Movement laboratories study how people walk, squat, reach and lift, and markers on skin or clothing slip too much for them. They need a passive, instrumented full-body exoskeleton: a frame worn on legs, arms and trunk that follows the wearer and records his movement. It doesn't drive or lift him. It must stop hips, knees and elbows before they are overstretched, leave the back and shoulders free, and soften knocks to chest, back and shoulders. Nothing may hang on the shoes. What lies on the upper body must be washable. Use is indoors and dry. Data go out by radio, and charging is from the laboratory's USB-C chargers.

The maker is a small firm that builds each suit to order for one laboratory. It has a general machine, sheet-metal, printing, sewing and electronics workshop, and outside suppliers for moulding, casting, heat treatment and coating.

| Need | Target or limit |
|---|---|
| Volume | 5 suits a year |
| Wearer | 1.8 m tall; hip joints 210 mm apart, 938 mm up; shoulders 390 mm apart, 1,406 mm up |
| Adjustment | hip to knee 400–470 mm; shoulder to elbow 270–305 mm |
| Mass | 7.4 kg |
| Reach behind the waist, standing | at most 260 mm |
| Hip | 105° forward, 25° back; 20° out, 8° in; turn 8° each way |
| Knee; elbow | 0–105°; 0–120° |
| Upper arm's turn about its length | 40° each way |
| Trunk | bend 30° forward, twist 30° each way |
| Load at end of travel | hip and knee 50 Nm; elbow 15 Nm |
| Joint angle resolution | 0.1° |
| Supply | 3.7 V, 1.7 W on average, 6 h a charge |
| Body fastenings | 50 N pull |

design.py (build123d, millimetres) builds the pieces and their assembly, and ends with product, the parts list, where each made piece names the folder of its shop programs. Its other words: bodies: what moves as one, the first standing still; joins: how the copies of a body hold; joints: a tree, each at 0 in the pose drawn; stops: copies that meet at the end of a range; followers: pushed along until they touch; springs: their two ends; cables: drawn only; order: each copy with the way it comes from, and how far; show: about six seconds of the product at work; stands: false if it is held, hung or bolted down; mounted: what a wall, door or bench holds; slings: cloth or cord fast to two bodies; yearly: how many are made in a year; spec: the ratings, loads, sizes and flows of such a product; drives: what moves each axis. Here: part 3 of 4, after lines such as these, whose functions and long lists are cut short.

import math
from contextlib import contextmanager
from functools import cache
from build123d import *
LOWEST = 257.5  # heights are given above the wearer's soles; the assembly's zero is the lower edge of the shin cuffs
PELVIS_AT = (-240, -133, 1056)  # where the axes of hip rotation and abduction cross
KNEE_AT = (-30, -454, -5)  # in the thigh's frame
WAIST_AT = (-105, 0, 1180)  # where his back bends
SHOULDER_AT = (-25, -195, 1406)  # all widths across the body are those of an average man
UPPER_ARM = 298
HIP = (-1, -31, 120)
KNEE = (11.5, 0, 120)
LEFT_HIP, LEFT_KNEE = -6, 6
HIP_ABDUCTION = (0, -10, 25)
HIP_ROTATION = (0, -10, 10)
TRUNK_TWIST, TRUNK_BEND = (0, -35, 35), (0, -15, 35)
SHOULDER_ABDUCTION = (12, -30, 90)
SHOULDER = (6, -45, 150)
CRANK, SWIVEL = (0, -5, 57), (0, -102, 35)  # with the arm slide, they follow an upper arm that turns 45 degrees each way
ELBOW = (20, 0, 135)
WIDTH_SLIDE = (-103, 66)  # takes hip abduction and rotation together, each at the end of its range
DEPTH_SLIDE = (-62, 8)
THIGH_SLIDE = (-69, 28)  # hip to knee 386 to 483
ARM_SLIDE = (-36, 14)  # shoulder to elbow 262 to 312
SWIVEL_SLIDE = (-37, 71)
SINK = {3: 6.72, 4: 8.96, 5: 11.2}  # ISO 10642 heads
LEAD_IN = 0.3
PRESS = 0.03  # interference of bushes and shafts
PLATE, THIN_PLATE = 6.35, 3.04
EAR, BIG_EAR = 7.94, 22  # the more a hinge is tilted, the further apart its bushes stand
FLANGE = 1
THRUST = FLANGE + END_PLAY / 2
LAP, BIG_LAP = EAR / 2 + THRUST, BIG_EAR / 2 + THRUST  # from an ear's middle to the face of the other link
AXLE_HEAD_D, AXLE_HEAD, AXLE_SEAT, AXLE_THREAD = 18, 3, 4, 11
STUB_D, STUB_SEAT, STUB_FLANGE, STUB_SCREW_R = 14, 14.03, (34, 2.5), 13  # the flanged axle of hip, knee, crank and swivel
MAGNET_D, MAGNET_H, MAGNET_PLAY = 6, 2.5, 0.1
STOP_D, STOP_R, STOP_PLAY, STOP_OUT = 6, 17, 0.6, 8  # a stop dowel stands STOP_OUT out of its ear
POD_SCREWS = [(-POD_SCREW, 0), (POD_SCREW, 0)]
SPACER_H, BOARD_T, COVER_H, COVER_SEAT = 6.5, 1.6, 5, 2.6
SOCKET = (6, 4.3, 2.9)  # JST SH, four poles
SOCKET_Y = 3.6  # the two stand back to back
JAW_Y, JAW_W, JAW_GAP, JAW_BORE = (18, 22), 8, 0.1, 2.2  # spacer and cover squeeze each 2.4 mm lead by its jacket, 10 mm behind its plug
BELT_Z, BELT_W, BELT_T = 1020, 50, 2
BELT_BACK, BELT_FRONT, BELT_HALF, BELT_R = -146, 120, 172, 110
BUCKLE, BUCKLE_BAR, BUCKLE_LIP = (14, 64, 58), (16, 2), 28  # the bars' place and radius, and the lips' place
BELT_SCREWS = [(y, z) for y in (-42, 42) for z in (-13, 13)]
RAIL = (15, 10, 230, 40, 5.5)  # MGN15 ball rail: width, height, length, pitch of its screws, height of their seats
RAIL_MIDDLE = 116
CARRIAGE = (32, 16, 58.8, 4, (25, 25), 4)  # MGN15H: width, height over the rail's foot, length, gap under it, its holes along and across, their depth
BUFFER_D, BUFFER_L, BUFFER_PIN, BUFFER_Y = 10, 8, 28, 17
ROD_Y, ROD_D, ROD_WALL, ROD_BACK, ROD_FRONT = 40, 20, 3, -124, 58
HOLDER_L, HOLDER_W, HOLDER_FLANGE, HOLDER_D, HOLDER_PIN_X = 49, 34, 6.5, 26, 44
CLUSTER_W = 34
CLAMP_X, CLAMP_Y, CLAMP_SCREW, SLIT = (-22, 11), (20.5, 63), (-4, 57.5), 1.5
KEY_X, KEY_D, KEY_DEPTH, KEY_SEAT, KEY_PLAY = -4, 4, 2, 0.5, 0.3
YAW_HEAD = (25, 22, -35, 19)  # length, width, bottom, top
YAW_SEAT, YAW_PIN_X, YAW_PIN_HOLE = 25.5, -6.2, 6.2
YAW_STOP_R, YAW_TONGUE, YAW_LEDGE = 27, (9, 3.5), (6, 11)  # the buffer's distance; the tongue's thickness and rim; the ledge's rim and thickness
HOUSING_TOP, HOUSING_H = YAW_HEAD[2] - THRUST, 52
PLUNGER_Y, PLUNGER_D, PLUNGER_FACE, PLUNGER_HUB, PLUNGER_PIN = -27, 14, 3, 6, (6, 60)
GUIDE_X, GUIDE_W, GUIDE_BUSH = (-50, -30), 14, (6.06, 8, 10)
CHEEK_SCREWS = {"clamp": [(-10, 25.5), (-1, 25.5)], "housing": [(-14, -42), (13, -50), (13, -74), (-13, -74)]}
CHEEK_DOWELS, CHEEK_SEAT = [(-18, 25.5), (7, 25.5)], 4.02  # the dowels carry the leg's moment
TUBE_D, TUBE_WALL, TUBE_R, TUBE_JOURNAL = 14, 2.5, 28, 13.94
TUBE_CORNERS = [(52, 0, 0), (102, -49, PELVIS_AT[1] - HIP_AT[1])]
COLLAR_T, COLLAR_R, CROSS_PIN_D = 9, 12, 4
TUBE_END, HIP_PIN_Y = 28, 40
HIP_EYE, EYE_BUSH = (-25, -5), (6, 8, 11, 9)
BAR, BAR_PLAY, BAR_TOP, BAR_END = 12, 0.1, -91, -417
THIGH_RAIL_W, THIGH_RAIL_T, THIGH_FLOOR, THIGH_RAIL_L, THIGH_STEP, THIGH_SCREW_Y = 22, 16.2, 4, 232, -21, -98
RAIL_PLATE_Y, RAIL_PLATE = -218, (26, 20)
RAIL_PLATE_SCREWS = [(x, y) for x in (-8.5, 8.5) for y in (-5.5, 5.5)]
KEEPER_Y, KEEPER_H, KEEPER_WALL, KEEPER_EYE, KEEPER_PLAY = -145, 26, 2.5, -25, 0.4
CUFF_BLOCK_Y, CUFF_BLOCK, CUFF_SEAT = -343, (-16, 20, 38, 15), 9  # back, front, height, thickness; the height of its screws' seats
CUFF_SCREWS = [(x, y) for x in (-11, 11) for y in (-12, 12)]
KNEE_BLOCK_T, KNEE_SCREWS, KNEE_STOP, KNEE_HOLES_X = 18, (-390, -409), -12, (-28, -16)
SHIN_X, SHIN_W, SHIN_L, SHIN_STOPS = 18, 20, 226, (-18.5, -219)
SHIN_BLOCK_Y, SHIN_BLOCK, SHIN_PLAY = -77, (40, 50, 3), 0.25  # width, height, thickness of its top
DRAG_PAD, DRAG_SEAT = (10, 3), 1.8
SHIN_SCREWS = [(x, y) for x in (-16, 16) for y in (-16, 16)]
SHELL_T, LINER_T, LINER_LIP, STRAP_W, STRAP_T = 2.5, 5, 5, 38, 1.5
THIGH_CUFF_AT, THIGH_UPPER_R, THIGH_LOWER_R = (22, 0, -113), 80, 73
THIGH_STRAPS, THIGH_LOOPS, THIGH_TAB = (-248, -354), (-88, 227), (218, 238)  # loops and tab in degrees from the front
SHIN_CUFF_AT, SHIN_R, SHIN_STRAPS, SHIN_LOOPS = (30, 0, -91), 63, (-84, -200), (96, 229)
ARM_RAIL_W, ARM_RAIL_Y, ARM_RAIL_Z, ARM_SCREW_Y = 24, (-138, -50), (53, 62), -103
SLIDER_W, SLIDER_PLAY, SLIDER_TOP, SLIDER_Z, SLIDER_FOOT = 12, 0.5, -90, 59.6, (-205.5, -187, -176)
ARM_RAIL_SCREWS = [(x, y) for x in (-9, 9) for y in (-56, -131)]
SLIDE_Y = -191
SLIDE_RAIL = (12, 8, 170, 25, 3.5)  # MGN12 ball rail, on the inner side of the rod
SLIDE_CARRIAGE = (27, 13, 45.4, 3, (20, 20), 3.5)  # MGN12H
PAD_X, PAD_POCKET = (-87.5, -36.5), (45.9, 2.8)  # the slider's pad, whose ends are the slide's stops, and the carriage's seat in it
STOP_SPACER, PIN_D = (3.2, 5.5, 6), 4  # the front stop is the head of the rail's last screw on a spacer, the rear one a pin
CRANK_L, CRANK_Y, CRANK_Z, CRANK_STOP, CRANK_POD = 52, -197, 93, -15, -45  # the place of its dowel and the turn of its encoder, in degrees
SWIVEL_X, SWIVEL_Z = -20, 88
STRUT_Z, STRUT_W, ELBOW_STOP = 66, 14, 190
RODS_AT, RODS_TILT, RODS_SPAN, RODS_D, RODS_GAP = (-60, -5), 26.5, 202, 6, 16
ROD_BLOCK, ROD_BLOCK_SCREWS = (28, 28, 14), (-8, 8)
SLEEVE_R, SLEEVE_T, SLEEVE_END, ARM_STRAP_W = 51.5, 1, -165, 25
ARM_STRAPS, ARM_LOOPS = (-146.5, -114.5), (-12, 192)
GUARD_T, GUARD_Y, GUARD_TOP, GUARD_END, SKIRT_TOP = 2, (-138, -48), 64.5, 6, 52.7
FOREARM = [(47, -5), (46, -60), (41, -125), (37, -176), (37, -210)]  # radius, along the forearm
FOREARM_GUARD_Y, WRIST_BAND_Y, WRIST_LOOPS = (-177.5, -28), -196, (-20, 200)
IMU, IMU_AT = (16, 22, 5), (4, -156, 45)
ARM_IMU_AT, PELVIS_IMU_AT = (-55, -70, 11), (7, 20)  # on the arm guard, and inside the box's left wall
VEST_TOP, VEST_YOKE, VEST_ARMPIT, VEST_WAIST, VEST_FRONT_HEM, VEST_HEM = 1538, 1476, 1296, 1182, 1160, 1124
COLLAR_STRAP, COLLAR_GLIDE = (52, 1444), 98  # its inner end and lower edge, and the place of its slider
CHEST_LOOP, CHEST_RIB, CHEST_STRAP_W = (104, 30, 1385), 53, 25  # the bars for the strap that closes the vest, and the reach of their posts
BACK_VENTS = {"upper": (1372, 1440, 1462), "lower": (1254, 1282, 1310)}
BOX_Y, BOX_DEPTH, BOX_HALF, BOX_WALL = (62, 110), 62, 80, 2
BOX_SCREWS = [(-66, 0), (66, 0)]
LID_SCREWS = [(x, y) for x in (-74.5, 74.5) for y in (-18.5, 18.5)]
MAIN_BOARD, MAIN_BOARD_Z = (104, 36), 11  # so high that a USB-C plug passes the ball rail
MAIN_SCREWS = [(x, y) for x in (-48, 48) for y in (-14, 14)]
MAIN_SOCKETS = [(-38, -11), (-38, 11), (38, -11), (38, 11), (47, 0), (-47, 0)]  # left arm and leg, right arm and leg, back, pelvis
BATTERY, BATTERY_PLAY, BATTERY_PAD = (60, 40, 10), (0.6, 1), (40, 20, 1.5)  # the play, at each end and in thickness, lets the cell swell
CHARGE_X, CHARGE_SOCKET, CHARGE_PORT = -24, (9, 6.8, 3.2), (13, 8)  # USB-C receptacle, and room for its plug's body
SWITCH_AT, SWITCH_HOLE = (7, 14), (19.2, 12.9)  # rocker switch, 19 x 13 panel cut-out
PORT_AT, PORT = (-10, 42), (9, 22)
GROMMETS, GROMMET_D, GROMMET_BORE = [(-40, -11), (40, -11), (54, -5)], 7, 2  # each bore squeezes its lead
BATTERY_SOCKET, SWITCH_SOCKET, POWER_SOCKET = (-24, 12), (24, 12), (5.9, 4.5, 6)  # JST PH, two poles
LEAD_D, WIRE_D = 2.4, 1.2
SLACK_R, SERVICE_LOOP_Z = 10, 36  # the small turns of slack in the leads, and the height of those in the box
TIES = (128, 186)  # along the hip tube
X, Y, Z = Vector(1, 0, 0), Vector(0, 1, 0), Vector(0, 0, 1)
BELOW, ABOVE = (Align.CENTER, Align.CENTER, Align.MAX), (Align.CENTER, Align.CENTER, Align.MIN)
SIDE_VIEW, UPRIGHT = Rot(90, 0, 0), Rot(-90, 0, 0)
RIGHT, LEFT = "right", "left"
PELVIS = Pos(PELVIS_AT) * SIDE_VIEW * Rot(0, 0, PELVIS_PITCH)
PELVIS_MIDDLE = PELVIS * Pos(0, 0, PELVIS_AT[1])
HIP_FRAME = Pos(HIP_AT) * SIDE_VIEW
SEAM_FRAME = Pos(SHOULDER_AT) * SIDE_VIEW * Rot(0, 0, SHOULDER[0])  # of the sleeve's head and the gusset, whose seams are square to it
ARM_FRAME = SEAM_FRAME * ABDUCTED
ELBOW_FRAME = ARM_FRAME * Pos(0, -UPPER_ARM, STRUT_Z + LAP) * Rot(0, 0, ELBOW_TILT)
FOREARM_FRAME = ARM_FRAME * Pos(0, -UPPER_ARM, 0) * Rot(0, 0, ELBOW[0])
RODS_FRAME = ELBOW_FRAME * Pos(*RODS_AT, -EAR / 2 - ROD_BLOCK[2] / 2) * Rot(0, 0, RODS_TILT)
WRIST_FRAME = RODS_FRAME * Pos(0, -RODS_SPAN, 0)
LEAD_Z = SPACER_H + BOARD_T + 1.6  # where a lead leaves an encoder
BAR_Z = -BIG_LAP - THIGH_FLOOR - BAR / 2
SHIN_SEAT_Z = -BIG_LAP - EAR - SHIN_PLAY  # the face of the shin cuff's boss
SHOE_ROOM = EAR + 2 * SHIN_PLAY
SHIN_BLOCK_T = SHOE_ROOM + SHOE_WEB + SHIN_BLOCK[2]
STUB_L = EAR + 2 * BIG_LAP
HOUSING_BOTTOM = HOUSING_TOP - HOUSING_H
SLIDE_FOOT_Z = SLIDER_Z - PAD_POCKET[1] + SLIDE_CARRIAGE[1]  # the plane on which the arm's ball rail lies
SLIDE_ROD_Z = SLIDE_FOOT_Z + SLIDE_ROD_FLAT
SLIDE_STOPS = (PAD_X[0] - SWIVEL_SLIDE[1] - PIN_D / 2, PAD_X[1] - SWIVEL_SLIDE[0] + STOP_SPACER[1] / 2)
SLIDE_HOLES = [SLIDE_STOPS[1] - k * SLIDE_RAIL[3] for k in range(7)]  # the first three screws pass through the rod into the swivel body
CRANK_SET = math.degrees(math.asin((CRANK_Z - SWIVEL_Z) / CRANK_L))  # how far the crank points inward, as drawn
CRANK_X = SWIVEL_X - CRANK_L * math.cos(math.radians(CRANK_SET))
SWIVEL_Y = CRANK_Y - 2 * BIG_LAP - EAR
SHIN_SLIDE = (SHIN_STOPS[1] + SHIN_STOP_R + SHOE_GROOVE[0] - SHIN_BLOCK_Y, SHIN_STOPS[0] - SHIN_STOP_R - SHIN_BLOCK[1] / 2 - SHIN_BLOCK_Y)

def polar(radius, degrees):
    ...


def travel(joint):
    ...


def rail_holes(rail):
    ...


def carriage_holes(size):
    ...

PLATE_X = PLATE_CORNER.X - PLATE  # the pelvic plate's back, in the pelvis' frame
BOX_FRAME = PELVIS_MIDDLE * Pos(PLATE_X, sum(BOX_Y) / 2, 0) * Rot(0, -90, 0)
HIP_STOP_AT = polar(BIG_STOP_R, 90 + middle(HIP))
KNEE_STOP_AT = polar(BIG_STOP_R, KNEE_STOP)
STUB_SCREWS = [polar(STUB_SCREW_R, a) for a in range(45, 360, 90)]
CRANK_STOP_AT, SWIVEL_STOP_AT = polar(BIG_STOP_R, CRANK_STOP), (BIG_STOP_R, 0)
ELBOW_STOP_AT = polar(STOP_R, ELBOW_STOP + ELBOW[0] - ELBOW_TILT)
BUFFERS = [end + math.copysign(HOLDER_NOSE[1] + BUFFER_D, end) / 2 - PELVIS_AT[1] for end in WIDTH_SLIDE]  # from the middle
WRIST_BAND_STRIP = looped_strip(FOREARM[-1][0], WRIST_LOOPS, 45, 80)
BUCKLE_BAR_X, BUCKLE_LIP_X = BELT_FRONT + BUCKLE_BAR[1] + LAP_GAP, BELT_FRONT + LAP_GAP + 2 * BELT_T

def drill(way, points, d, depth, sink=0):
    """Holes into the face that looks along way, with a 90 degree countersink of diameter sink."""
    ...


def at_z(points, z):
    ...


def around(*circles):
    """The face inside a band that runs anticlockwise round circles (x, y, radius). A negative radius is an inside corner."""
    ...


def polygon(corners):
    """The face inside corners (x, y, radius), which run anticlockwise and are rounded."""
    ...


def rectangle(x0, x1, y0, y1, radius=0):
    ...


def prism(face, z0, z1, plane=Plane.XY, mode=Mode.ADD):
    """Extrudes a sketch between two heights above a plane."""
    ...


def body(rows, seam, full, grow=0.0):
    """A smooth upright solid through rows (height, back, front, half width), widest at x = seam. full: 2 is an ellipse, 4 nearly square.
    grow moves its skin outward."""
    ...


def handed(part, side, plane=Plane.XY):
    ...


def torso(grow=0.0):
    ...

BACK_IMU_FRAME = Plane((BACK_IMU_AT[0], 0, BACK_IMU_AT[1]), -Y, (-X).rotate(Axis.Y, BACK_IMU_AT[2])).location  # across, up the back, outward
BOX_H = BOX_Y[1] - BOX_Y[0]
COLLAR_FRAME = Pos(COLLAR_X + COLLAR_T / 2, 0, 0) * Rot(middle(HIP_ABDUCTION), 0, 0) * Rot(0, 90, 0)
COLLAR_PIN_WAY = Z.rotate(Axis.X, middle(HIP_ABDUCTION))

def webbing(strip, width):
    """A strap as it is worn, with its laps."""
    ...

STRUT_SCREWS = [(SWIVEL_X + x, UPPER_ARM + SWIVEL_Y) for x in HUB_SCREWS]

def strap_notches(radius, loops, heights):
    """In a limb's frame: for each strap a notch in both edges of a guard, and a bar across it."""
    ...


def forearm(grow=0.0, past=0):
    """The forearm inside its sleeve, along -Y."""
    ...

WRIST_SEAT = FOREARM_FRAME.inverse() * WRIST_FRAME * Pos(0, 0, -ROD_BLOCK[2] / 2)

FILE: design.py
def make_forearm_guard(side):
    """In the forearm's frame, with a post for the wrist's rod block, a flat for the inertial sensor, and a cuff that the wrist band closes."""
    (low, high), end = FOREARM_GUARD_Y, 2 * WRIST_BAND_Y - FOREARM_GUARD_Y[0]
    with BuildPart() as guard:
        add(forearm(GUARD_T, 6))
        prism(polygon([(-60, end, 0), (60, end, 0), (60, low, 0), (24, low, 6), (18, -110, 60), (-4, high, 16), (-60, high, 0)]), 4, 80, mode=Mode.INTERSECT)
        with Locations(WRIST_SEAT):
            Box(16, ROD_BLOCK[1], 16, align=BELOW)
            with Locations((2, 13, -5)):
                Box(14, 20, 30, align=BELOW)
        with Locations(IMU_AT):
            Box(IMU[0] + 2, IMU[1] + 2, 10, align=BELOW)
        strap_notches(FOREARM[-1][0], WRIST_LOOPS, [WRIST_BAND_Y])
        add(forearm(0, 7), mode=Mode.SUBTRACT)
        drill(Z, [(WRIST_SEAT * Pos(0, y, 0)).position for y in ROD_BLOCK_SCREWS], 5, 9)  # for M4 heat-set inserts
    return handed(guard.part, side)


def make_wrist_band():
    return webbing(WRIST_BAND_STRIP, ARM_STRAP_W)


# ================================================================ bought parts
def hex_socket(top, across_flats, depth):
    with BuildSketch(Plane.XY.offset(top)) as socket:
        RegularPolygon(across_flats / 2, 6, major_radius=False)
    extrude(socket.sketch, -depth, mode=Mode.SUBTRACT)


def cap_screw(d, length):
    head, key = {2.5: (4.5, 2), 3: (5.5, 2.5), 4: (7, 3), 5: (8.5, 4), 6: (10, 5)}[d]
    with BuildPart() as screw:
        Cylinder(d / 2, length, align=BELOW)
        Cylinder(head / 2, d, align=ABOVE)
        hex_socket(d, key, 0.55 * d)
    return screw.part


def button_screw(d, length):
    with BuildPart() as screw:
        Cylinder(d / 2, length, align=BELOW)
        Cylinder(0.95 * d, 0.55 * d, align=ABOVE)
        fillet(screw.edges().group_by(Axis.Z)[-1], 0.45 * d)
        hex_socket(0.55 * d, {2.5: 1.5, 3: 2, 4: 2.5, 5: 3}[d], 0.35 * d)
    return screw.part


def flat_screw(d, length):
    with BuildPart() as screw:
        Cylinder(d / 2, length, align=BELOW)
        Cone(d / 2, SINK[d] / 2, (SINK[d] - d) / 2, align=BELOW)
        hex_socket(0, {3: 2, 4: 2.5, 5: 3}[d], 0.44 * d)
    return screw.part


def tapping_screw(length):
    with BuildPart() as screw:
        Cylinder(1.45, length - 2.3, align=BELOW)
        with Locations((0, 0, 2.3 - length)):
            Cone(0.3, 1.45, 2.3, align=BELOW)
        Cylinder(2.75, 2.4, align=ABOVE)
        fillet(screw.edges().group_by(Axis.Z)[-1], 1)
        with Locations((0, 0, 2.4)), PolarLocations(0, 2, angular_range=180):
            Box(3, 0.7, 1.3, align=BELOW, mode=Mode.SUBTRACT)
    return screw.part


def set_screw(d, length):
    with BuildPart() as screw:
        Cylinder(d / 2, length, align=BELOW)
        hex_socket(0, d / 2, d / 2)
    return screw.part


def thumb_screw(d, length):
    with BuildPart() as screw:
        Cylinder(d / 2, length, align=BELOW)
        Cylinder(d, 7.5, align=ABOVE)
        with Locations((0, 0, 7.5)):
            Cylinder(2 * d, 4, align=ABOVE)
        chamfer(screw.edges().group_by(Axis.Z)[-1], 0.6)
    return screw.part


def nut(d, across_flats, height, collar=0):
    with BuildPart() as part:
        with BuildSketch():
            RegularPolygon(across_flats / 2, 6, major_radius=False)
        extrude(amount=height)
        if collar:
            Cylinder(across_flats / 2 - 0.25, height + collar, align=ABOVE)
        Hole(d / 2)
    return part.part


def ring(bore, outside, z0, z1):
    with BuildPart() as part:
        prism(Face(Wire.make_circle(outside / 2), [Wire.make_circle(bore / 2)]), z0, z1)
    return part.part


def disc(d, height):
    with BuildPart() as part:
        Cylinder(d / 2, height, align=ABOVE)
    return part.part


def dowel(d, length):
    with BuildPart() as pin:
        Cylinder(d / 2, length, align=ABOVE)
        chamfer(pin.edges().filter_by(GeomType.CIRCLE), d / 10)
    return pin.part


def bush(bore, outside, flange, length):
    """The flange lies on z = 0."""
    with BuildPart() as part:
        Cylinder((outside + PRESS) / 2, length - FLANGE, align=BELOW)
        chamfer(part.edges().group_by(Axis.Z)[0], LEAD_IN)
        Cylinder(flange / 2, FLANGE, align=ABOVE)
        Hole(bore / 2)
    return part.part


def sleeve_bush(bore, outside, length):
    with BuildPart() as part:
        Cylinder((outside + PRESS) / 2, length, align=BELOW)
        chamfer(part.edges().group_by(Axis.Z)[0], LEAD_IN)
        Hole(bore / 2)
    return part.part


def block(length, width, height, radius=0.5):
    with BuildPart() as part:
        prism(rectangle(-length / 2, length / 2, -width / 2, width / 2, radius), 0, height)
    return part.part


def ball_rail(size):
    width, height, length, _, seat = size
    with BuildPart() as rail:
        Box(length, width, height, align=ABOVE)
        with Locations(*[(0, y, 0.7 * height) for y in (-width / 2, width / 2)]):
            Box(length, 0.16 * width, 0.16 * width, mode=Mode.SUBTRACT)
        drill(Z, [(x, 0, height) for x in rail_holes(size)], 3.5, height)
        drill(Z, [(x, 0, height) for x in rail_holes(size)], 6, height - seat)
    return rail.part


def carriage(size, rail):
    width, height, length, gap, _, thread = size
    with BuildPart() as part:
        prism(rectangle(-length / 2, length / 2, -width / 2, width / 2, 1), gap, height)
        Box(length, rail[0] + 0.1, rail[1] + 0.3, align=ABOVE, mode=Mode.SUBTRACT)
        with Locations(*[(0, y, 0.7 * rail[1]) for y in (-rail[0] / 2, rail[0] / 2)]):
            Box(length, 0.16 * rail[0] - 0.1, 0.16 * rail[0] - 0.1)
        drill(Z, at_z(carriage_holes(size), height), 3, thread)
    return part.part


def buckle():
    """In the belt's frame."""
    thick, length, height = BUCKLE
    bar_y, bar_r = BUCKLE_BAR
    half = BELT_W / 2 + 0.5
    with BuildPart() as part:
        with Locations((BUCKLE_BAR_X, 0, 0)):
            Box(thick, length, height)
        fillet(part.edges().filter_by(Axis.X), 3)
        for s in (-1, 1):
            with Locations((BUCKLE_BAR_X, s * (bar_y + BUCKLE_LIP - 6) / 2, 0)):
                Box(thick, BUCKLE_LIP - bar_y + 6, 2 * half, mode=Mode.SUBTRACT)
            with Locations((BUCKLE_LIP_X - BELT_T - thick / 2, s * BUCKLE_LIP, 0)):
                Box(thick, length / 2 - bar_y, 2 * half, mode=Mode.SUBTRACT)
            with Locations((BUCKLE_BAR_X, s * bar_y, 0)):
                Cylinder(bar_r, 2 * half)
            with Locations((BUCKLE_BAR_X, 0, s * (height / 2 + 6))):
                Cylinder(10, thick, rotation=(0, 90, 0), mode=Mode.SUBTRACT)
    return part.part


def strap_slider():
    with BuildPart() as slider:
        prism(rectangle(-12, 12, -CHEST_STRAP_W / 2 - 3.5, CHEST_STRAP_W / 2 + 3.5, 3), 0, 4)
        fillet(slider.edges().group_by(Axis.Z)[-1], 1)
        with Locations((-6, 0), (6, 0)):
            Box(4.5, CHEST_STRAP_W + 1, 4, align=ABOVE, mode=Mode.SUBTRACT)
    return slider.part


def rocker_switch():
    with BuildPart() as switch:
        Box(21, 15, 2, align=ABOVE)
        Box(19, 12.7, 11, align=BELOW)
        Box(7.8, 4.8, 17.1, align=BELOW)
        prism(polygon([(-8.3, 2, 0), (8.3, 2, 0), (8.3, 5.1, 0), (-8.3, 2.2, 0)]), -5, 5, Plane.XZ)
    return switch.part


def grommet(length, width):
    """Sits in a hole of that size in the box's wall, from z = 0 down; its smaller lip is pushed through."""
    with BuildPart() as part:
        radius = min(length, width) / 2 - 0.01 if length == width else 0.5
        prism(rectangle(-length / 2, length / 2, -width / 2, width / 2, radius), -BOX_WALL, 0)
        for z, lip in ((0, 2), (-BOX_WALL - 1.5, 0.7)):
            prism(rectangle(-length / 2 - lip, length / 2 + lip, -width / 2 - lip, width / 2 + lip, radius + lip), z, z + 1.5)
        Hole(GROMMET_BORE / 2)
    return part.part


def rod_cap():
    with BuildPart() as cap:
        Cylinder(ROD_D / 2, 3, align=ABOVE)
        fillet(cap.edges().group_by(Axis.Z)[-1], 1.5)
        Cylinder(ROD_D / 2 - ROD_WALL + 0.02, 10, align=BELOW)
        drill(-Z, [(0, 0, -10)], ROD_D - 2 * ROD_WALL - 3, 10)
    return cap.part


def cable_tie():
    """Round the hip tube and the lead under it."""
    with BuildPart() as tie:
        for grow, mode in ((1, Mode.ADD), (0, Mode.SUBTRACT)):
            prism(around((0, 0, TUBE_D / 2 + grow), (0, -(TUBE_D + LEAD_D) / 2 - 0.2, LEAD_D / 2 + 0.2 + grow)), -1.3, 1.3, mode=mode)
    return tie.part


def lead_clip():
    with BuildPart() as clip:
        prism(rectangle(-5, 5, -8, 8, 2), 0, 1.5)
        prism(rectangle(-4, 4, -5, 5), 0, 11)
        fillet(clip.edges().filter_by(Axis.Y).group_by(Axis.Z)[-1], 3)
        drill(Y, [(0, 5, 7)], 4.5, 10)
    return clip.part


# ================================================================ where every copy goes, and in what order
PLACES, BODIES, JOINS, JOINTS, STOPS, SPRINGS, FOLLOWERS, SLINGS, CABLES = {}, {"torso": []}, [], [], [], [], [], [], []
ORDER = [[]]

# The axis of its own across which a piece is symmetric, or across which its left twin is mirrored; Y where none is named
MIRRORED = {**dict.fromkeys(["Cable tie", "Yaw head", "Yaw housing", "Rod clamp", "Cheek", "Hip tube", "Hip block", "Knee block", "Shin rail", "Upper thigh strap",
                             "Lower thigh strap", "Shin strap", "Keeper", "Shoulder gusset", "Arm slider", "Swivel body", "Crank", "Swivel hub", "Elbow strut", "Elbow block",
                             "Forearm guard", "Arm strap", "Wrist band", "Thigh bar", "Elbow sleeve front", "Elbow sleeve back"], Z),
            **dict.fromkeys(["Rod holder", "Stop collar", "Thigh rail", "Slide shoe", "Arm rail", "Shoulder cap", "Arm guard", "Sleeve", "Sleeve head", "Forearm sleeve", "Rod block"], X)}
HANDED = ["Hip tube", "Knee block", "Shin rail", "Thigh shell", "Shin shell", "Shoulder gusset", "Arm slider", "Swivel body", "Elbow strut", "Elbow block", "Forearm guard", "Vest side",
          "Vest front", "Vest yoke", "Chest plate", "Collar strap"]
UNSIDED = ("torso", "waist", "chest", "trunk twist", "trunk bend")


def spots(frame, points, way):
    """Places for screws and pins, whose own Z looks along way."""
    return [frame * Plane(p, z_dir=way).location for p in points]


def turned(frame, way):
    return (frame * Pos(way)).position - frame.position

class Fitter:
    """Fits the pieces of one side. It takes places on the right side, and mirrors them for the left."""

    def __init__(self, side=RIGHT, body="torso"):
        self.side, self.body = side, body

    def way(self, v):
        return [round(c, 6) for c in (v.X, v.Y if self.side == RIGHT else -v.Y, v.Z)]

    def point(self, v):
        return self.way(v - Z * LOWEST)

    def named(self, name):
        return name if name in UNSIDED else f"{self.side} {name}"

    def put(self, piece, places, way=Z, travel=40, join=None, **step):
        """One step of the order: copies of a piece come from the way that is given in the piece's own axes."""
        name, names = f"{piece} {self.side}" if piece in HANDED else piece, []
        places = places if isinstance(places, list) else [places]
        for place in places:
            across = MIRRORED.get(piece, Y) if self.side == LEFT else None
            x, z = (turned(place, -axis if across and axis == across else axis) for axis in (X, Z))
            PLACES.setdefault(name, []).append(Plane(self.point(place.position), self.way(x), self.way(z)).location)
            names.append(f"{name}-{len(PLACES[name])}")
        BODIES.setdefault(self.named(self.body), []).extend(names)
        JOINS.extend([copy, *join] for copy in names if join)
        ORDER[-1].append({"put": names, **({} if {"in_place", "path"} & set(step) else {"from": self.way(turned(places[0], way)), "travel": travel}), **step})
        return names[0] if len(names) == 1 else names

    @contextmanager
    def aside(self, name, frame, way, travel, then=None):
        """What is put inside is built aside, and then brought in as one; then is a further move, seen from its place outward."""
        ORDER.append([])
        yield
        steps, name = ORDER.pop(), self.named(name)
        way_in = {"path": [self.way(turned(frame, move)) for move in (way * travel, then)]} if then else {"from": self.way(turned(frame, way)), "travel": travel}
        ORDER[-1] += [{"group": name, "steps": steps}, {"put": ["@" + name], **way_in}]

    @contextmanager
    def on(self, body):
        before, self.body = self.body, body
        yield
        self.body = before

    def joint(self, name, kind, on, moves, frame, way, span, holds_by, stops=(), flexes=None, **after):
        # Where holds_by is "load", the wearer's own limb moves the joint and holds it
        # Like his own joints, some reach their ends only together with others, or with a limb held clear of his trunk: after gives that posture
        axis = self.way(turned(frame, way) * (-1 if kind == "hinge" and self.side == LEFT else 1))
        span = [span[1] - span[0], span[2] - span[0]] if len(span) == 3 else list(span)
        other = LEFT if self.side == RIGHT else RIGHT
        JOINTS.append({"name": self.named(name), "type": kind, "on": self.named(on), "moves": self.named(moves), "at": self.point(frame.position), "axis": axis, "range": span,
                       **({"holds_by": holds_by} if holds_by else {}), **({"flexes": flexes} if flexes else {}),
                       **({"after": {(f"{other} {j[6:]}" if j.startswith("other_") else self.named(j)).replace("_", " "): v for j, v in after.items()}} if after else {})})
        STOPS.extend({"joint": self.named(name), "at": at, "between": list(pair)} for at, pair in zip(span, stops))

    def lead(self, *through, finish="black rubber", d=LEAD_D):
        """through: (body, frame, point, heading)."""
        CABLES.append({"d": d, "finish": finish, "through": [[self.named(body), self.point((frame * Pos(at)).position), self.way(turned(frame, Vector(way).normalized()))]
                                                             for body, frame, at, way in through]})

    def bushes(self, frame, housing, length=EAR, piece="Bush"):
        for turn in (0, 180):
            self.put(piece, frame * Rot(turn, 0, 0) * Pos(0, 0, length / 2), travel=15, join=(housing, "press"))

    def stop_dowel(self, frame, at, housing, piece="Dowel 6x16", thick=EAR):
        return self.put(piece, frame * Pos(*at, -thick / 2 - STOP_OUT), travel=thick + 15, join=(housing, "press"))

    def axle(self, frame):
        """Fixed to the link that lies behind the ear."""
        axle = self.put("Axle", frame, travel=2 * LAP + 15)
        self.put("Flat screw M5x12", frame * Rot(180, 0, 0) * Pos(0, 0, LAP + EAR), travel=16)
        self.put("Magnet", frame * Pos(0, 0, LAP + AXLE_HEAD - MAGNET_H), travel=10, join=(axle, "glue"))

    def stub_axle(self, frame):
        seat = frame * Pos(0, 0, -BIG_LAP - EAR)
        self.put("Stub axle", seat, -Z, STUB_L + 2)
        self.put("Flat screw M3x10", spots(seat, at_z(STUB_SCREWS, -STUB_FLANGE[1]), -Z), travel=12)

    def guide(self, rail, rail_at, slider, slider_at, slider_body):
        """A ball rail comes with its carriage on it."""
        self.put(rail, rail_at)
        with self.on(slider_body):
            copy = self.put(slider, slider_at)
        ORDER[-1][-2]["put"] += ORDER[-1].pop()["put"]
        return copy

    def plug(self, face):
        plug = self.put("Magnet plug", face * Pos(0, 0, THRUST), travel=12)
        self.put("Magnet", face * Pos(0, 0, THRUST + AXLE_HEAD - MAGNET_H), travel=10, join=(plug, "glue"))

    def encoder(self, name, face, cover="Encoder cover", spacer="Encoder spacer", screw="Cap screw M2.5x16"):
        top = face * Pos(0, 0, SPACER_H + BOARD_T)
        self.put(spacer, face, travel=10)
        with self.aside(f"{name} encoder", face, Z, 10):
            board = self.put("Encoder board", face * Pos(0, 0, SPACER_H))
            self.put("Sensor socket", [top * Pos(0, y, 0) for y in (-SOCKET_Y, SOCKET_Y)], travel=10, join=(board, "solder"))
        self.put(cover, top, travel=15)
        self.put(screw, spots(top, at_z(POD_SCREWS, COVER_SEAT), Z), travel=20)


EAR_FACE, BIG_FACE, OVER = Pos(0, 0, EAR / 2), Pos(0, 0, BIG_EAR / 2), Rot(180, 0, 0)
SLIDE_FRAME = ARM_FRAME * Plane((0, SLIDE_Y, SLIDE_FOOT_Z), X, -Z).location
CRANK_FRAME = ARM_FRAME * Pos(CRANK_X, CRANK_Y, CRANK_Z) * UPRIGHT
CRANK_FACE = CRANK_FRAME * BIG_FACE * Rot(0, 0, CRANK_POD)
SWIVEL_FRAME = ARM_FRAME * Pos(SWIVEL_X, SWIVEL_Y, SWIVEL_Z) * UPRIGHT
SWIVEL_FACE = SWIVEL_FRAME * OVER * BIG_FACE * Rot(0, 0, 90)
ARM_IMU_FRAME = ARM_FRAME * Plane(ARM_IMU_AT, Z, -X).location
PELVIS_IMU_FRAME = BOX_FRAME * Plane((BOX_WALL - BOX_HALF, *PELVIS_IMU_AT), -Z, X).location
RAIL_FRAME = PELVIS * Plane((PLATE_X, ROD_Y, 0), Z, -X).location
YAW_FACE = PELVIS * Plane((0, HOUSING_BOTTOM, 0), X, -Y).location
TUBE_FACE = PELVIS * Plane((-YAW_HEAD[0] / 2, 0, 0), Y, -X).location
LID_FRAME = BOX_FRAME * Pos(0, 0, BOX_DEPTH)
MAIN_TOP = BOX_FRAME * Pos(0, 0, MAIN_BOARD_Z + BOARD_T)
BATTERY_FRAME = LID_FRAME * Pos(0, BOX_H / 2 - BOX_WALL - 0.4 - BATTERY[1] / 2, -BATTERY[2] - BATTERY_PLAY[1])
SWITCH_FRAME = BOX_FRAME * Plane((BOX_HALF, *SWITCH_AT), Y, X).location
PORT_FRAME = BOX_FRAME * Plane((BOX_HALF, *PORT_AT), Y, X).location
CLIP_FRAME = ELBOW_FRAME * Pos(-64, 6, EAR / 2) * Rot(0, 0, RODS_TILT)
HERE = Location()


def leg_pose(side):
    """The hip's and the knee's angles, and the frames of thigh, knee and shin."""
    hip, knee = (HIP, KNEE) if side == RIGHT else ((LEFT_HIP, *HIP[1:]), (LEFT_KNEE, *KNEE[1:]))
    thigh = HIP_FRAME * Rot(0, 0, hip[0])
    return hip, knee, thigh, thigh * Pos(KNEE_AT), thigh * Pos(KNEE_AT) * Rot(0, 0, -knee[0])


def fit_rail(fit, plate):
    """Gives the hip width slide's buffers."""
    rail = RAIL_FRAME * Pos(RAIL_MIDDLE + PELVIS_AT[1], 0, 0)
    slider = fit.guide("Ball rail", rail, "Carriage", RAIL_FRAME, "carriage")
    screws = spots(rail, [(x, 0, RAIL[4]) for x in rail_holes(RAIL)], Z)
    fit.put("Cap screw M3x10", screws[:3] + screws[4:])
    fit.put("Cap screw M3x10", screws[3], aside={slider: fit.way(turned(rail, X * -60))})
    return [fit_buffer(fit, PELVIS_MIDDLE * Plane((PLATE_X + PLATE, BUFFER_Y, z), Z, -X).location, plate, BUFFER_PIN) for z in BUFFERS]


def fit_buffer(fit, foot, seat, length):
    pin = fit.put(f"Dowel 6x{length}", foot, join=(seat, "press"))
    return fit.put("Buffer", foot * Pos(0, 0, length - BUFFER_L), join=(pin, "glue"))


def fit_frame():
    """Gives the belt, and the buffers of the right and of the left hip."""
    fit = Fitter()
    plate = fit.put("Pelvic plate", PELVIS_MIDDLE)
    buffers = [fit_rail(Fitter(side), plate) for side in (RIGHT, LEFT)]
    with fit.aside("belt", HERE, X, 60):
        clasp = fit.put("Buckle", Pos(0, 0, BELT_Z))  # its two halves are drawn shut, as one
        belt = fit.put("Belt", Pos(0, 0, BELT_Z), join=(clasp, "sew"), in_place="threaded")
    seats = spots(Pos(0, 0, BELT_Z), [(BELT_BACK + BELT_T, y, z) for y, z in BELT_SCREWS], X)
    fit.put("Washer M4", seats)
    fit.put("Button screw M4x8", [seat * Pos(0, 0, 0.8) for seat in seats])
    fit.put("Belt pad", Pos(0, 0, BELT_Z), Z, 60, join=(belt, "glue"))  # its cloth facing is sewn to the belt
    return belt, buffers


def fit_sleeve(fit, armhole):
    """Gives the sleeve and the outer half of the forearm sleeve."""
    with fit.aside("sleeve", SEAM_FRAME, Z, 80):
        fit.body = "forearm"
        cuff = fit.put("Forearm sleeve", FOREARM_FRAME)
        fit.put("Forearm sleeve", FOREARM_FRAME * Rot(0, 180, 0), join=(cuff, "sew"))
        fit.body = "upper arm"
        halves = [fit.put(f"Elbow sleeve {half}", ARM_FRAME, Y, join=(cuff, "sew")) for half in ("front", "back")]
        sleeve = fit.put("Sleeve", ARM_FRAME * UPRIGHT, join=(halves[0], "sew"))
        fit.body = "shoulder"
        head = fit.put("Sleeve head", SEAM_FRAME, Y, join=(sleeve, "sew"))
        gusset = fit.put("Shoulder gusset", SEAM_FRAME, Y, join=(head, "sew"))
    JOINS.extend([[halves[1], sleeve, "sew"], *([gusset, panel, "sew"] for panel in armhole)])
    SLINGS.extend([half, fit.named("upper arm"), fit.named("forearm")] for half in halves)
    # The wearer's own shoulder is the joint, and the jacket follows it; its turn about the arm's length is the linkage's
    # The hanging arm goes right out; inward it meets the trunk, so that end serves the arm that is raised forward or overhead
    fit.joint("shoulder abduction", "hinge", "chest", "shoulder", Pos(SHOULDER_AT), -X, SHOULDER_ABDUCTION, "load", flexes=gusset, shoulder=84)
    fit.joint("shoulder", "hinge", "shoulder", "upper arm", ARM_FRAME, Z, SHOULDER, "load", flexes=head, shoulder_abduction=10)
    return sleeve, cuff


def fit_jacket(belt):
    """A garment of its own: its seams are sewn first, and its plates stitched on by hand. It holds no metal, and comes off for washing. Gives both sleeves."""
    fit, sides = Fitter(body="chest"), [Fitter(RIGHT, "chest"), Fitter(LEFT, "chest")]
    seat, out = torso(STRAP_T).find_intersection_points(Axis((200, -COLLAR_GLIDE, COLLAR_STRAP[1] + CHEST_STRAP_W / 2), -X))[0]
    fronts, sleeves = [], []
    with fit.aside("jacket", HERE, Z, 650):
        back = fit.put("Vest back", HERE)
        with fit.on("waist"):
            tail = fit.put("Vest tail", HERE, -Z, join=(back, "sew"))
        for side in sides:
            flank = side.put("Vest side", HERE, X, 200, join=(back, "sew"))
            fronts.append(side.put("Vest front", HERE, X, 100, join=(flank, "sew")))
            JOINS.append([side.put("Vest yoke", HERE, X, 100, join=(back, "sew")), fronts[-1], "sew"])
            strap = side.put("Collar strap", HERE, X, 100, join=(fronts[-1], "sew"))
            side.put("Strap slider", Plane(seat - out * 0.3, Z.cross(out), out).location, join=(strap, "sew"))
            sleeves.append(fit_sleeve(Fitter(side.side), (back, fronts[-1])))
        plates = [side.put("Chest plate", HERE, X, 100, join=(front, "sew")) for side, front in zip(sides, fronts)]
        fit.put("Chest strap", Pos(0, 0, CHEST_LOOP[2]), join=(plates[1], "sew"), in_place="threaded")
        plates = [fit.put(f"{which} back plate", HERE, -X, 150, join=(back, "sew")) for which in ("Lower", "Upper")]
        for side, (sleeve, _) in zip(sides, sleeves):
            with side.on("upper arm"):
                side.put("Shoulder cap", ARM_FRAME, travel=70, join=(sleeve, "sew"))
    fit.put("Black inertial sensor", BACK_IMU_FRAME, travel=15, join=(plates[1], "snap"))
    with fit.on("torso"):
        JOINS.append([fit.put("Waist tab", SIDE_VIEW, join=(tail, "sew"), in_place="threaded"), belt, "tie"])
    # Nothing stiff ties belt to jacket: the trunk turns and bends freely, and the sensors on pelvis and back measure it; its twist is taken about the waist tab
    arms_out = dict(shoulder_abduction=40, other_shoulder_abduction=40)
    fit.joint("trunk twist", "hinge", "torso", "waist", Pos(BELT_BACK + 3, 0, VEST_HEM), Z, TRUNK_TWIST, "load", flexes=tail, **arms_out)
    fit.joint("trunk bend", "hinge", "waist", "chest", Pos(WAIST_AT), Y, TRUNK_BEND, "load", flexes=back, **arms_out)
    return sleeves


def fit_box():
    fit = Fitter()
    box = fit.put("Box", BOX_FRAME, travel=80)
    fit.put("Button screw M4x8", spots(BOX_FRAME, at_z(BOX_SCREWS, BOX_WALL), Z), travel=80)
    with fit.aside("main board", BOX_FRAME, Z, 80):
        board = fit.put("Main board", BOX_FRAME * Pos(0, 0, MAIN_BOARD_Z))
        fit.put("Limb socket", [MAIN_TOP * Pos(*p) for p in MAIN_SOCKETS], join=(board, "solder"))
        fit.put("Power socket", [MAIN_TOP * Pos(*p) for p in (BATTERY_SOCKET, SWITCH_SOCKET)], join=(board, "solder"))
        fit.put("Charge socket", MAIN_TOP * Pos(CHARGE_X, (CHARGE_SOCKET[1] - MAIN_BOARD[1]) / 2 - 0.8, 0), join=(board, "solder"))
    fit.put("Tapping screw 2.9x9.5", spots(MAIN_TOP, at_z(MAIN_SCREWS, 0), Z), travel=80)
    fit.put("Inertial sensor", PELVIS_IMU_FRAME, path=[fit.way(turned(BOX_FRAME, move)) for move in (X * 10, Z * 80)], join=(box, "glue"))
    fit.put("Switch", SWITCH_FRAME, join=(box, "press"))  # it snaps in by its own barbs
    for side in (Fitter(RIGHT), Fitter(LEFT)):
        side.put("Side grommet", PORT_FRAME, travel=15, join=(box, "snap"))
    with fit.aside("lid", LID_FRAME, Z, 40):
        lid = fit.put("Lid", LID_FRAME)
        fit.put("Battery pad", LID_FRAME * Pos(0, 3, -BATTERY_PAD[2]), -Z, join=(lid, "glue"))
        fit.put("Battery", BATTERY_FRAME, Y, 50)
        fit.put("Grommet", [LID_FRAME * Pos(*p, BOX_WALL) for p in GROMMETS], travel=15, join=(lid, "snap"))
    fit.put("Tapping screw 2.9x9.5", spots(LID_FRAME, at_z(LID_SCREWS, BOX_WALL), Z))


def fit_hip(fit, buffers):
    """The rear cluster and the tube that leads round to the hip. Gives the hip's stop dowel."""
    # Retaining compound takes up the play of each pinned rod and tube in its seat, which no encoder would see
    fit.body = "carriage"
    with fit.aside("depth rod", PELVIS, -X, 60):
        holder = fit.put("Rod holder", RAIL_FRAME * Pos(0, 0, CARRIAGE[1]))
        rod = fit.put("Depth rod", PELVIS * Pos(0, ROD_Y, 0), -X, 60, join=(holder, "glue"))
        fit.put("Dowel 4x26", PELVIS * Pos(HOLDER_PIN_X, ROD_Y, -HOLDER_D / 2), join=(holder, "press"))
    fit.put("Cap screw M3x10", spots(RAIL_FRAME, at_z(carriage_holes(CARRIAGE), CARRIAGE[1] + HOLDER_FLANGE), Z), travel=60)

    fit.body = "cluster"
    with fit.aside("hip cluster", PELVIS, -X, 160):
        housing = fit.put("Yaw housing", PELVIS)
        fit.bushes(YAW_FACE * Pos(0, 0, -HOUSING_H / 2), housing, HOUSING_H, "Big bush")
        for x in (GUIDE_X[0] + GUIDE_BUSH[2], GUIDE_X[0]):
            fit.put("Guide bush", spots(PELVIS, [(x, PLUNGER_Y, 0)], -X), travel=25, join=(housing, "press"))
        push = PELVIS * Plane((-YAW_HEAD[0] / 2, PLUNGER_Y, 0), Y, -X).location
        with fit.aside("plunger", PELVIS, X, 70), fit.on("plunger"):
            plunger = fit.put("Plunger", push)
            fit.put("Dowel 6x60", push * Pos(0, 0, 1), join=(plunger, "press"))
            with fit.on("cluster"):
                spring = fit.put("Centring spring", push * Pos(0, 0, PLUNGER_FACE), travel=70)
        yaw_buffer = fit_buffer(fit, PELVIS * Pos(YAW_STOP_R, HOUSING_TOP - STOP_OUT, 0) * UPRIGHT, housing, STOP_OUT + BUFFER_L)
        with fit.aside("yaw head", PELVIS, Y, 70), fit.on("yaw head"):
            head = fit.put("Yaw head", PELVIS)
            fit.put("Yaw shaft", PELVIS * Pos(0, HOUSING_BOTTOM - THRUST, 0) * UPRIGHT, -Z, join=(head, "glue"))
            fit.bushes(TUBE_FACE * Pos(0, 0, -YAW_HEAD[0] / 2), head, YAW_HEAD[0], "Big bush")
            stop = fit.put("Dowel 6x28", spots(PELVIS, [(YAW_PIN_X, -STOP_R, 0)], X), join=(head, "press"))
        with fit.on("yaw head"):
            fit.plug(YAW_FACE)
        fit.encoder("hip rotation", YAW_FACE)
        with fit.aside("hip tube", PELVIS, X, 50), fit.on("hip tube"):
            tube = fit.put("Hip tube", PELVIS)
            collar = fit.put("Stop collar", PELVIS * COLLAR_FRAME, -Z, join=(tube, "glue"))
            fit.put("Dowel 4x24", spots(PELVIS, [COLLAR_FRAME.position - COLLAR_PIN_WAY * COLLAR_R], COLLAR_PIN_WAY), join=(collar, "press"))
            with fit.aside("hip block", HIP_FRAME, -Y, 40):
                block = fit.put("Hip block", HIP_FRAME, join=(tube, "glue"))
                fit.bushes(HIP_FRAME, block, BIG_EAR, "Big bush")
                hip_stop = fit.stop_dowel(HIP_FRAME, HIP_STOP_AT, block, "Dowel 6x30", BIG_EAR)
                fit.put("Eye bush", HIP_FRAME * Pos(*HIP_EYE, EAR / 2), travel=15, join=(block, "press"))
            fit.put("Dowel 4x22", HIP_FRAME * Pos(0, HIP_PIN_Y, -BIG_EAR / 2), join=(block, "press"))
            fit.put("Cable tie", [PELVIS * Pos(x, *TUBE_CORNERS[1][1:]) * Rot(0, 90, 0) for x in TIES], join=(tube, "tie"), in_place="tied")
        with fit.on("hip tube"):
            fit.plug(TUBE_FACE)
        with fit.on("yaw head"):
            fit.encoder("hip abduction", TUBE_FACE, screw="Cap screw M2.5x14")
        for s in (1, -1):
            fit.put("Cheek", PELVIS * Pos(0, 0, s * (CLUSTER_W + THIN_PLATE) / 2), Z * s)
            if s == 1:
                fit.put("Button screw M4x10", spots(PELVIS, at_z(CHEEK_SCREWS["housing"], CLUSTER_W / 2 + THIN_PLATE), Z))
                clamp = fit.put("Rod clamp", PELVIS, -Z)
            fit.put("Button screw M4x10", spots(PELVIS, at_z(CHEEK_SCREWS["clamp"] + CHEEK_SCREWS["housing"] * (s < 0), s * (CLUSTER_W / 2 + THIN_PLATE)), Z * s))
        fit.put("Dowel 4x40", spots(PELVIS, at_z(CHEEK_DOWELS, -20), Z), join=(clamp, "press"))
    key = fit.put("Cap screw M4x8", spots(PELVIS, [(KEY_X, ROD_Y, KEY_SEAT - CLUSTER_W / 2)], -Z), travel=15)
    fit.put("Cap screw M5x22", spots(PELVIS, [(*CLAMP_SCREW, 8)], Z), travel=30)
    fit.put("Lock nut M5", spots(PELVIS, [(*CLAMP_SCREW, -8)], -Z), travel=15)
    with fit.on("carriage"):
        fit.put("Rod cap", spots(PELVIS, [(ROD_BACK, ROD_Y, 0)], -X), join=(rod, "press"))

    fit.joint("hip width", "slide", "torso", "carriage", RAIL_FRAME * Pos(0, 0, 8), X, WIDTH_SLIDE, "load", [(holder, end) for end in buffers],
              hip_abduction=25, hip_rotation=10, shoulder_abduction=40)
    fit.joint("hip depth", "slide", "carriage", "cluster", PELVIS * Pos(0, ROD_Y, 0), X, DEPTH_SLIDE, [clamp, rod], [(key, rod)] * 2)
    fit.joint("hip rotation", "hinge", "cluster", "yaw head", PELVIS * Pos(0, HOUSING_TOP, 0), -Y, HIP_ROTATION, "load", [(head, yaw_buffer)] * 2, hip_width=15)
    fit.joint("plunger", "slide", "cluster", "plunger", push, Z, (0, 1.5), None)
    fit.joint("hip abduction", "hinge", "yaw head", "hip tube", PELVIS, -X, HIP_ABDUCTION, "load", [(stop, collar)] * 2,
              shoulder_abduction=40, other_shoulder_abduction=40, other_hip_abduction=20)
    FOLLOWERS.append({"joint": fit.named("plunger"), "between": [plunger, head], "toward": -1})
    SPRINGS.append({"copy": spring, "from": [fit.named("plunger"), fit.point((push * Pos(0, 0, PLUNGER_FACE)).position)],
                    "to": [fit.named("cluster"), fit.point((PELVIS * Pos(GUIDE_X[1], PLUNGER_Y, 0)).position)]})
    return hip_stop


def fit_leg(fit, hip_stop):
    hip_span, knee_span, thigh, knee_frame, shank = leg_pose(fit.side)
    bar_frame, rail_face, shin_face = thigh * Pos(0, 0, BAR_Z), thigh * Pos(0, 0, -BIG_LAP), shank * Pos(0, 0, -BIG_LAP)
    with fit.aside("leg", thigh, -Z, 9, then=-Y * 80):
        fit.body = "thigh rail"
        rail = fit.put("Thigh rail", rail_face)
        fit.put("Keeper", rail_face * Pos(0, KEEPER_Y, 0) * UPRIGHT, -Z, 110)
        fit.put("Button screw M3x6", rail_face * Pos(0, KEEPER_Y, KEEPER_WALL))
        seat = rail_face * Plane((0, RAIL_PLATE_Y, -THIGH_RAIL_T), X, -Z).location
        fit.put("Rail plate", seat)
        fit.put("Button screw M2.5x8", spots(seat, at_z(RAIL_PLATE_SCREWS, THIN_PLATE), Z))
        fit.body = "thigh"
        bar = fit.put("Thigh bar", bar_frame, -Y, 160)
        fit.put("Washer M5", rail_face * Pos(0, THIGH_SCREW_Y, 0))
        length_screw = fit.put("Button screw M5x16", rail_face * Pos(0, THIGH_SCREW_Y, 1))
        with fit.aside("knee block", thigh, Z, 40):
            knee = fit.put("Knee block", thigh * Pos(0, 0, KNEE_AT[2]))
            fit.bushes(knee_frame, knee, BIG_EAR, "Big bush")
            knee_stop = fit.stop_dowel(knee_frame, KNEE_STOP_AT, knee, "Dowel 6x30", BIG_EAR)
        fit.put("Flat screw M5x16", spots(thigh, [(0, y, KNEE_AT[2] + EAR - BIG_EAR / 2) for y in KNEE_SCREWS], Z))
        with fit.on("shin"):
            shin = fit.put("Shin rail", shin_face, -Z)
            fit.stub_axle(shank)
            fit.plug(knee_frame * BIG_FACE)
            ends = fit.put("Cap screw M4x8", spots(shin_face, [(SHIN_X, y, 0) for y in reversed(SHIN_STOPS)], Z))
        fit.encoder("knee", knee_frame * BIG_FACE)

        cuff = thigh * Pos(THIGH_CUFF_AT) * UPRIGHT
        with fit.aside("thigh cuff", thigh, -Z, 60):
            shell = fit.put("Thigh shell", cuff)
            fit.put("Upper thigh liner", cuff, Z, 120, join=(shell, "glue"))
            fit.put("Lower thigh liner", cuff, -Z, 90, join=(shell, "glue"))
            fit.put("Lower thigh strap", cuff * Pos(0, 0, THIGH_STRAPS[1]), join=(shell, "sew"), in_place="threaded")
        seat = bar_frame * Pos(0, CUFF_BLOCK_Y, -BAR / 2)
        fit.put("Cuff block", seat)
        fit.put("Tapping screw 2.9x16", spots(seat, at_z(CUFF_SCREWS, CUFF_SEAT), Z))
        fit.put("Thumb screw", spots(seat, [(-BAR / 2 - 12, 0, BAR / 2)], -X))
        fit.put("Upper thigh strap", cuff * Pos(0, 0, THIGH_STRAPS[0]), join=(shell, "tie"), in_place="wound")

        fit.body, cuff, seat = "shin cuff", shank * Pos(SHIN_CUFF_AT) * UPRIGHT, shank * Pos(SHIN_X, SHIN_BLOCK_Y, SHIN_SEAT_Z)
        with fit.aside("shin cuff", shank, -Z, 60):
            shell = fit.put("Shin shell", cuff)
            fit.put("Shin liner", cuff, Z, 220, join=(shell, "glue"))
            fit.put("Shin strap", [cuff * Pos(0, 0, z) for z in SHIN_STRAPS], join=(shell, "sew"), in_place="threaded")
        with fit.aside("slide shoe", seat, Z, 40):
            shoe = fit.put("Slide shoe", seat)
            pad = fit.put("Drag pad", seat * Pos(0, 0, SHOE_ROOM + DRAG_SEAT - DRAG_PAD[1]), -Z, join=(shoe, "press"))
        fit.put("Shin block", seat)
        fit.put("Tapping screw 2.9x19", spots(seat, at_z(SHIN_SCREWS, SHIN_BLOCK_T - SHIN_BLOCK[2]), Z))
    with fit.on("thigh rail"):
        fit.stub_axle(thigh)
        fit.plug(HIP_FRAME * BIG_FACE)
    with fit.on("hip tube"):
        fit.encoder("hip", HIP_FRAME * BIG_FACE)

    fit.joint("hip", "hinge", "hip tube", "thigh rail", HIP_FRAME, Z, hip_span, "load", [(hip_stop, rail)] * 2, shoulder_abduction=40)
    fit.joint("thigh length", "slide", "thigh rail", "thigh", bar_frame * Pos(0, KEEPER_Y, 0), -Y, THIGH_SLIDE, [bar, rail], [(length_screw, rail)] * 2)
    fit.joint("knee", "hinge", "thigh", "shin", knee_frame, -Z, knee_span, "load", [(knee_stop, shin)] * 2)
    fit.joint("shin slide", "slide", "shin", "shin cuff", seat * Pos(0, 0, SHOE_ROOM / 2), Y, SHIN_SLIDE, [pad, shin], [(shoe, end) for end in ends])


def fit_swivel(fit):
    """The crank, with the hub and the elbow's strut on it. Gives crank and strut, and the hub's stop dowel."""
    fit.body = "crank"
    crank = fit.put("Crank", CRANK_FRAME * Pos(0, 0, -BIG_LAP - EAR / 2) * Rot(0, 0, CRANK_SET))
    fit.stub_axle(SWIVEL_FRAME * Rot(0, 0, CRANK_SET) * OVER)
    with fit.aside("swivel hub", SWIVEL_FRAME, -Z, 40), fit.on("elbow link"):
        hub = fit.put("Swivel hub", SWIVEL_FRAME)
        fit.bushes(SWIVEL_FRAME, hub, BIG_EAR, "Big bush")
        stop = fit.stop_dowel(SWIVEL_FRAME * OVER, SWIVEL_STOP_AT, hub, "Dowel 6x30", BIG_EAR)
    fit.plug(SWIVEL_FACE)
    fit.body, strut_face = "elbow link", ARM_FRAME * Pos(0, -UPPER_ARM, STRUT_Z)
    fit.encoder("swivel", SWIVEL_FACE, "Black encoder cover", "Black encoder spacer")
    strut = fit.put("Elbow strut", strut_face, -Z)
    fit.put("Flat screw M5x16", spots(strut_face, at_z(STRUT_SCREWS, -EAR), -Z))
    return crank, strut, stop

def fit_arm(fit, sleeve, forearm_sleeve):
    """The linkage is built on the bench between its two guards, and strapped on over the jacket."""
    with fit.aside("arm", ARM_FRAME, Z, 100):
        fit.body = "upper arm"
        rail = fit.put("Arm rail", ARM_FRAME)
        guard = fit.put("Arm guard", ARM_FRAME, travel=70)
        fit.put("Flat screw M3x10", spots(ARM_FRAME, at_z(ARM_RAIL_SCREWS, GUARD_TOP), Z))
        fit.put("Black inertial sensor", ARM_IMU_FRAME, travel=15, join=(guard, "glue"))
        fit.body = "arm slider"
        slider = fit.put("Arm slider", ARM_FRAME * Pos(0, 0, SLIDER_Z), -Y, 70)
        fit.put("Washer M5", ARM_FRAME * Pos(0, ARM_SCREW_Y, ARM_RAIL_Z[1]))
        length_screw = fit.put("Button screw M5x10", ARM_FRAME * Pos(0, ARM_SCREW_Y, ARM_RAIL_Z[1] + 1))

        fit.body, pad = "swivel", SLIDE_FRAME * Pos(sum(PAD_X) / 2, 0, 0)
        with fit.aside("swivel", ARM_FRAME, Z, 40):
            swivel = fit.put("Swivel body", CRANK_FRAME)
            fit.bushes(CRANK_FRAME, swivel, BIG_EAR, "Big bush")
            crank_stop = fit.stop_dowel(CRANK_FRAME, CRANK_STOP_AT, swivel, "Dowel 6x30", BIG_EAR)
            rod = fit.put("Slide rod", ARM_FRAME * Pos(0, SLIDE_Y, SLIDE_ROD_Z), -Z)
            back_stop = fit.put("Dowel 4x22", SLIDE_FRAME * Pos(SLIDE_STOPS[0], 0, -9), join=(rod, "press"))
            runner = fit.guide("Slide rail", SLIDE_FRAME * Pos(SLIDE_HOLES[3], 0, 0), "Slide carriage", pad, "arm slider")
            screws, aside = spots(SLIDE_FRAME, [(x, 0, SLIDE_RAIL[4]) for x in SLIDE_HOLES], Z), {runner: fit.way(turned(pad, X * -46))}
            fit.put("Cap screw M3x20", screws[1])
            fit.put("Cap screw M3x10", screws[4:])
            fit.put("Cap screw M3x20", screws[2], aside=aside)
            fit.put("Cap screw M3x10", screws[3], aside=aside)
            fit.put("Stop spacer", screws[0])
            front_stop = fit.put("Cap screw M3x25", screws[0] * Pos(0, 0, STOP_SPACER[2]))
            with fit.aside("crank", CRANK_FRAME, -Z, 40):
                crank, strut, swivel_stop = fit_swivel(fit)
            fit.body = "crank"
            fit.stub_axle(CRANK_FRAME * Rot(0, 0, CRANK_SET))
            fit.plug(CRANK_FACE)
            fit.body = "swivel"
            fit.encoder("crank", CRANK_FACE)
        with fit.on("arm slider"):
            fit.put("Flat screw M3x6", spots(pad, at_z(carriage_holes(SLIDE_CARRIAGE), SLIDE_FOOT_Z - SLIDER_Z + PLATE), Z), travel=15)

        fit.body = "forearm"
        with fit.aside("forearm frame", ELBOW_FRAME, Z, 40):
            elbow = fit.put("Elbow block", ELBOW_FRAME)
            fit.bushes(ELBOW_FRAME, elbow)
            elbow_stop = fit.stop_dowel(ELBOW_FRAME, ELBOW_STOP_AT, elbow)
            upper, screws = RODS_FRAME * Rot(0, 180, 0), [(0, y, ROD_BLOCK[2] / 2) for y in ROD_BLOCK_SCREWS]
            holder = fit.put("Rod block", upper)
            fit.put("Flat screw M4x20", spots(upper, screws, Z))
            rods = fit.put("Forearm rod", spots(WRIST_FRAME, [(x, -ROD_BLOCK[1] / 2, 0) for x in (-RODS_GAP / 2, RODS_GAP / 2)], Y), -Z, join=(holder, "glue"))
            holder = fit.put("Rod block", WRIST_FRAME, -Y)
            JOINS.extend([copy, holder, "glue"] for copy in rods)  # retaining compound: the set screws alone would slip at the elbow's stop
            for end in (upper, WRIST_FRAME):
                fit.put("Set screw M4x4", spots(end, [(x, 0, RODS_D / 2 + 4) for x in (-RODS_GAP / 2, RODS_GAP / 2)], Z))
            fit.put("Lead clip", CLIP_FRAME, join=(elbow, "glue"))
        with fit.on("elbow link"):
            fit.axle(ELBOW_FRAME)
        fit.encoder("elbow", ELBOW_FRAME * EAR_FACE)
        with fit.aside("forearm cuff", FOREARM_FRAME, -Z, 60):
            cuff = fit.put("Forearm guard", FOREARM_FRAME)
            fit.put("Insert M4", spots(FOREARM_FRAME * WRIST_SEAT, [(0, y, 0) for y in ROD_BLOCK_SCREWS], Z), join=(cuff, "press"))  # melted in
            fit.put("Inertial sensor", FOREARM_FRAME * Pos(IMU_AT), join=(cuff, "glue"))
        fit.put("Flat screw M4x20", spots(WRIST_FRAME, screws, Z))
    for body, piece, shell, cloth, places in (("upper arm", "Arm strap", guard, sleeve, [ARM_FRAME * Pos(0, y, 0) for y in ARM_STRAPS]),
                                              ("forearm", "Wrist band", cuff, forearm_sleeve, [FOREARM_FRAME * Pos(0, WRIST_BAND_Y, 0)])):
        fit.body = body
        for place in places:
            JOINS.append([fit.put(piece, place * UPRIGHT, join=(shell, "tie"), in_place="threaded"), cloth, "tie"])

    fit.joint("arm length", "slide", "upper arm", "arm slider", ARM_FRAME * Pos(0, ARM_SCREW_Y, SLIDER_Z - PLATE / 2), -Y, ARM_SLIDE, [slider, rail], [(length_screw, rail)] * 2)
    fit.joint("arm slide", "slide", "arm slider", "swivel", pad * Pos(0, 0, SLIDE_RAIL[1] / 2), X, SWIVEL_SLIDE, "load", [(front_stop, slider), (back_stop, slider)], shoulder_abduction=40)
    fit.joint("arm crank", "hinge", "swivel", "crank", CRANK_FRAME, Z, CRANK, "load", [(crank_stop, crank)] * 2, shoulder_abduction=40, arm_slide=-31, arm_rotation=-100)
    fit.joint("arm rotation", "hinge", "crank", "elbow link", SWIVEL_FRAME, Z, SWIVEL, "load", [(swivel_stop, crank)] * 2, shoulder_abduction=40, arm_slide=60)
    fit.joint("elbow", "hinge", "elbow link", "forearm", ELBOW_FRAME, Z, ELBOW, "load", [(elbow_stop, strut)] * 2)


def out_of(body, face, side, reach=JAW_Y[1] + 2):
    """The way of a lead out of one of an encoder's two sockets."""
    return [(body, face, (0, side * y, LEAD_Z), Y * side) for y in (SOCKET_Y + SOCKET[1] / 2, reach)]


def into(body, face, side, reach=JAW_Y[1] + 2):
    return [(body, frame, at, -way) for body, frame, at, way in reversed(out_of(body, face, side, reach))]


def on(body, frame, *points):
    return [(body, frame, at, way) for at, way in points]


def coil(body, frame, centre, radius, rise=3):
    """A turn of slack in a lead that runs down a limb."""
    x, y, z = centre
    return [(body, frame, (x + polar(radius, -a)[0], y + polar(radius, -a)[1], z + rise * a / 360), polar(1, -90 - a)) for a in range(0, 361, 90)]


def service_loop(x, y, turn=0):
    """A turn of slack in a lead that rises to the lid, so that the lid can lie beside the open box."""
    return coil("torso", BOX_FRAME * Pos(x, y, SERVICE_LOOP_Z) * Rot(0, 0, turn) * UPRIGHT, (-SLACK_R, 0, 0), SLACK_R, -3)


def imu_end(body, frame, end, way=-1):
    """Where a lead enters an end of an inertial sensor, or leaves it."""
    return body, frame, (0, end * IMU[1] / 2, IMU[2] / 2), Y * (end * way)


def wire_box(fit):
    top = MAIN_BOARD_Z + BOARD_T + POWER_SOCKET[2]
    for pole, finish in ((-1, "red rubber"), (1, "black rubber")):
        x = pole - 16
        fit.lead(*on("torso", BOX_FRAME, ((BATTERY_SOCKET[0] + pole, BATTERY_SOCKET[1], top), Z)), *service_loop(x, 10 + 3 * pole, 180),
                 *on("torso", BATTERY_FRAME, ((x, 12, 0), Z)), finish=finish, d=WIRE_D)
        fit.lead(*on("torso", BOX_FRAME, ((SWITCH_SOCKET[0] + pole, SWITCH_SOCKET[1], top), Z), ((37, 3 + 2 * pole, 26), X)),
                 *on("torso", SWITCH_FRAME, ((3.5 * pole, 0, -17.1), Z)), finish="red rubber", d=WIRE_D)
    fit.lead(*on("torso", MAIN_TOP, ((*MAIN_SOCKETS[5], SOCKET[1]), Z), ((-53, -8, 17), (-0.8, -1, 0.2)), ((-67, -15, 13), (-1, 0.2, -0.3))), imu_end("torso", PELVIS_IMU_FRAME, -1))
    fit.lead(*on("torso", MAIN_TOP, ((*MAIN_SOCKETS[4], SOCKET[1]), Z)), *service_loop(49, -3),
             *on("torso", LID_FRAME, ((*GROMMETS[2], -3), Z), ((*GROMMETS[2], 6), Z), ((57, 0, 32), (0.1, 1, 0.6)), ((60, 27, 32), (0.1, 0.6, -1)), ((62, 38, -14), (0, 0.6, -1))),
             *on("chest", HERE, ((-184, -78, 1260), Z), ((-167, -76, 1354), (0, 0.2, 1)), ((-172, -42, 1420), (0, 0.3, 1)), ((-191, -32, BACK_VENTS["upper"][1]), (-1, 0.3, 0)), ((-203, -12, 1438), Y)),
             imu_end("chest", BACK_IMU_FRAME, -1))
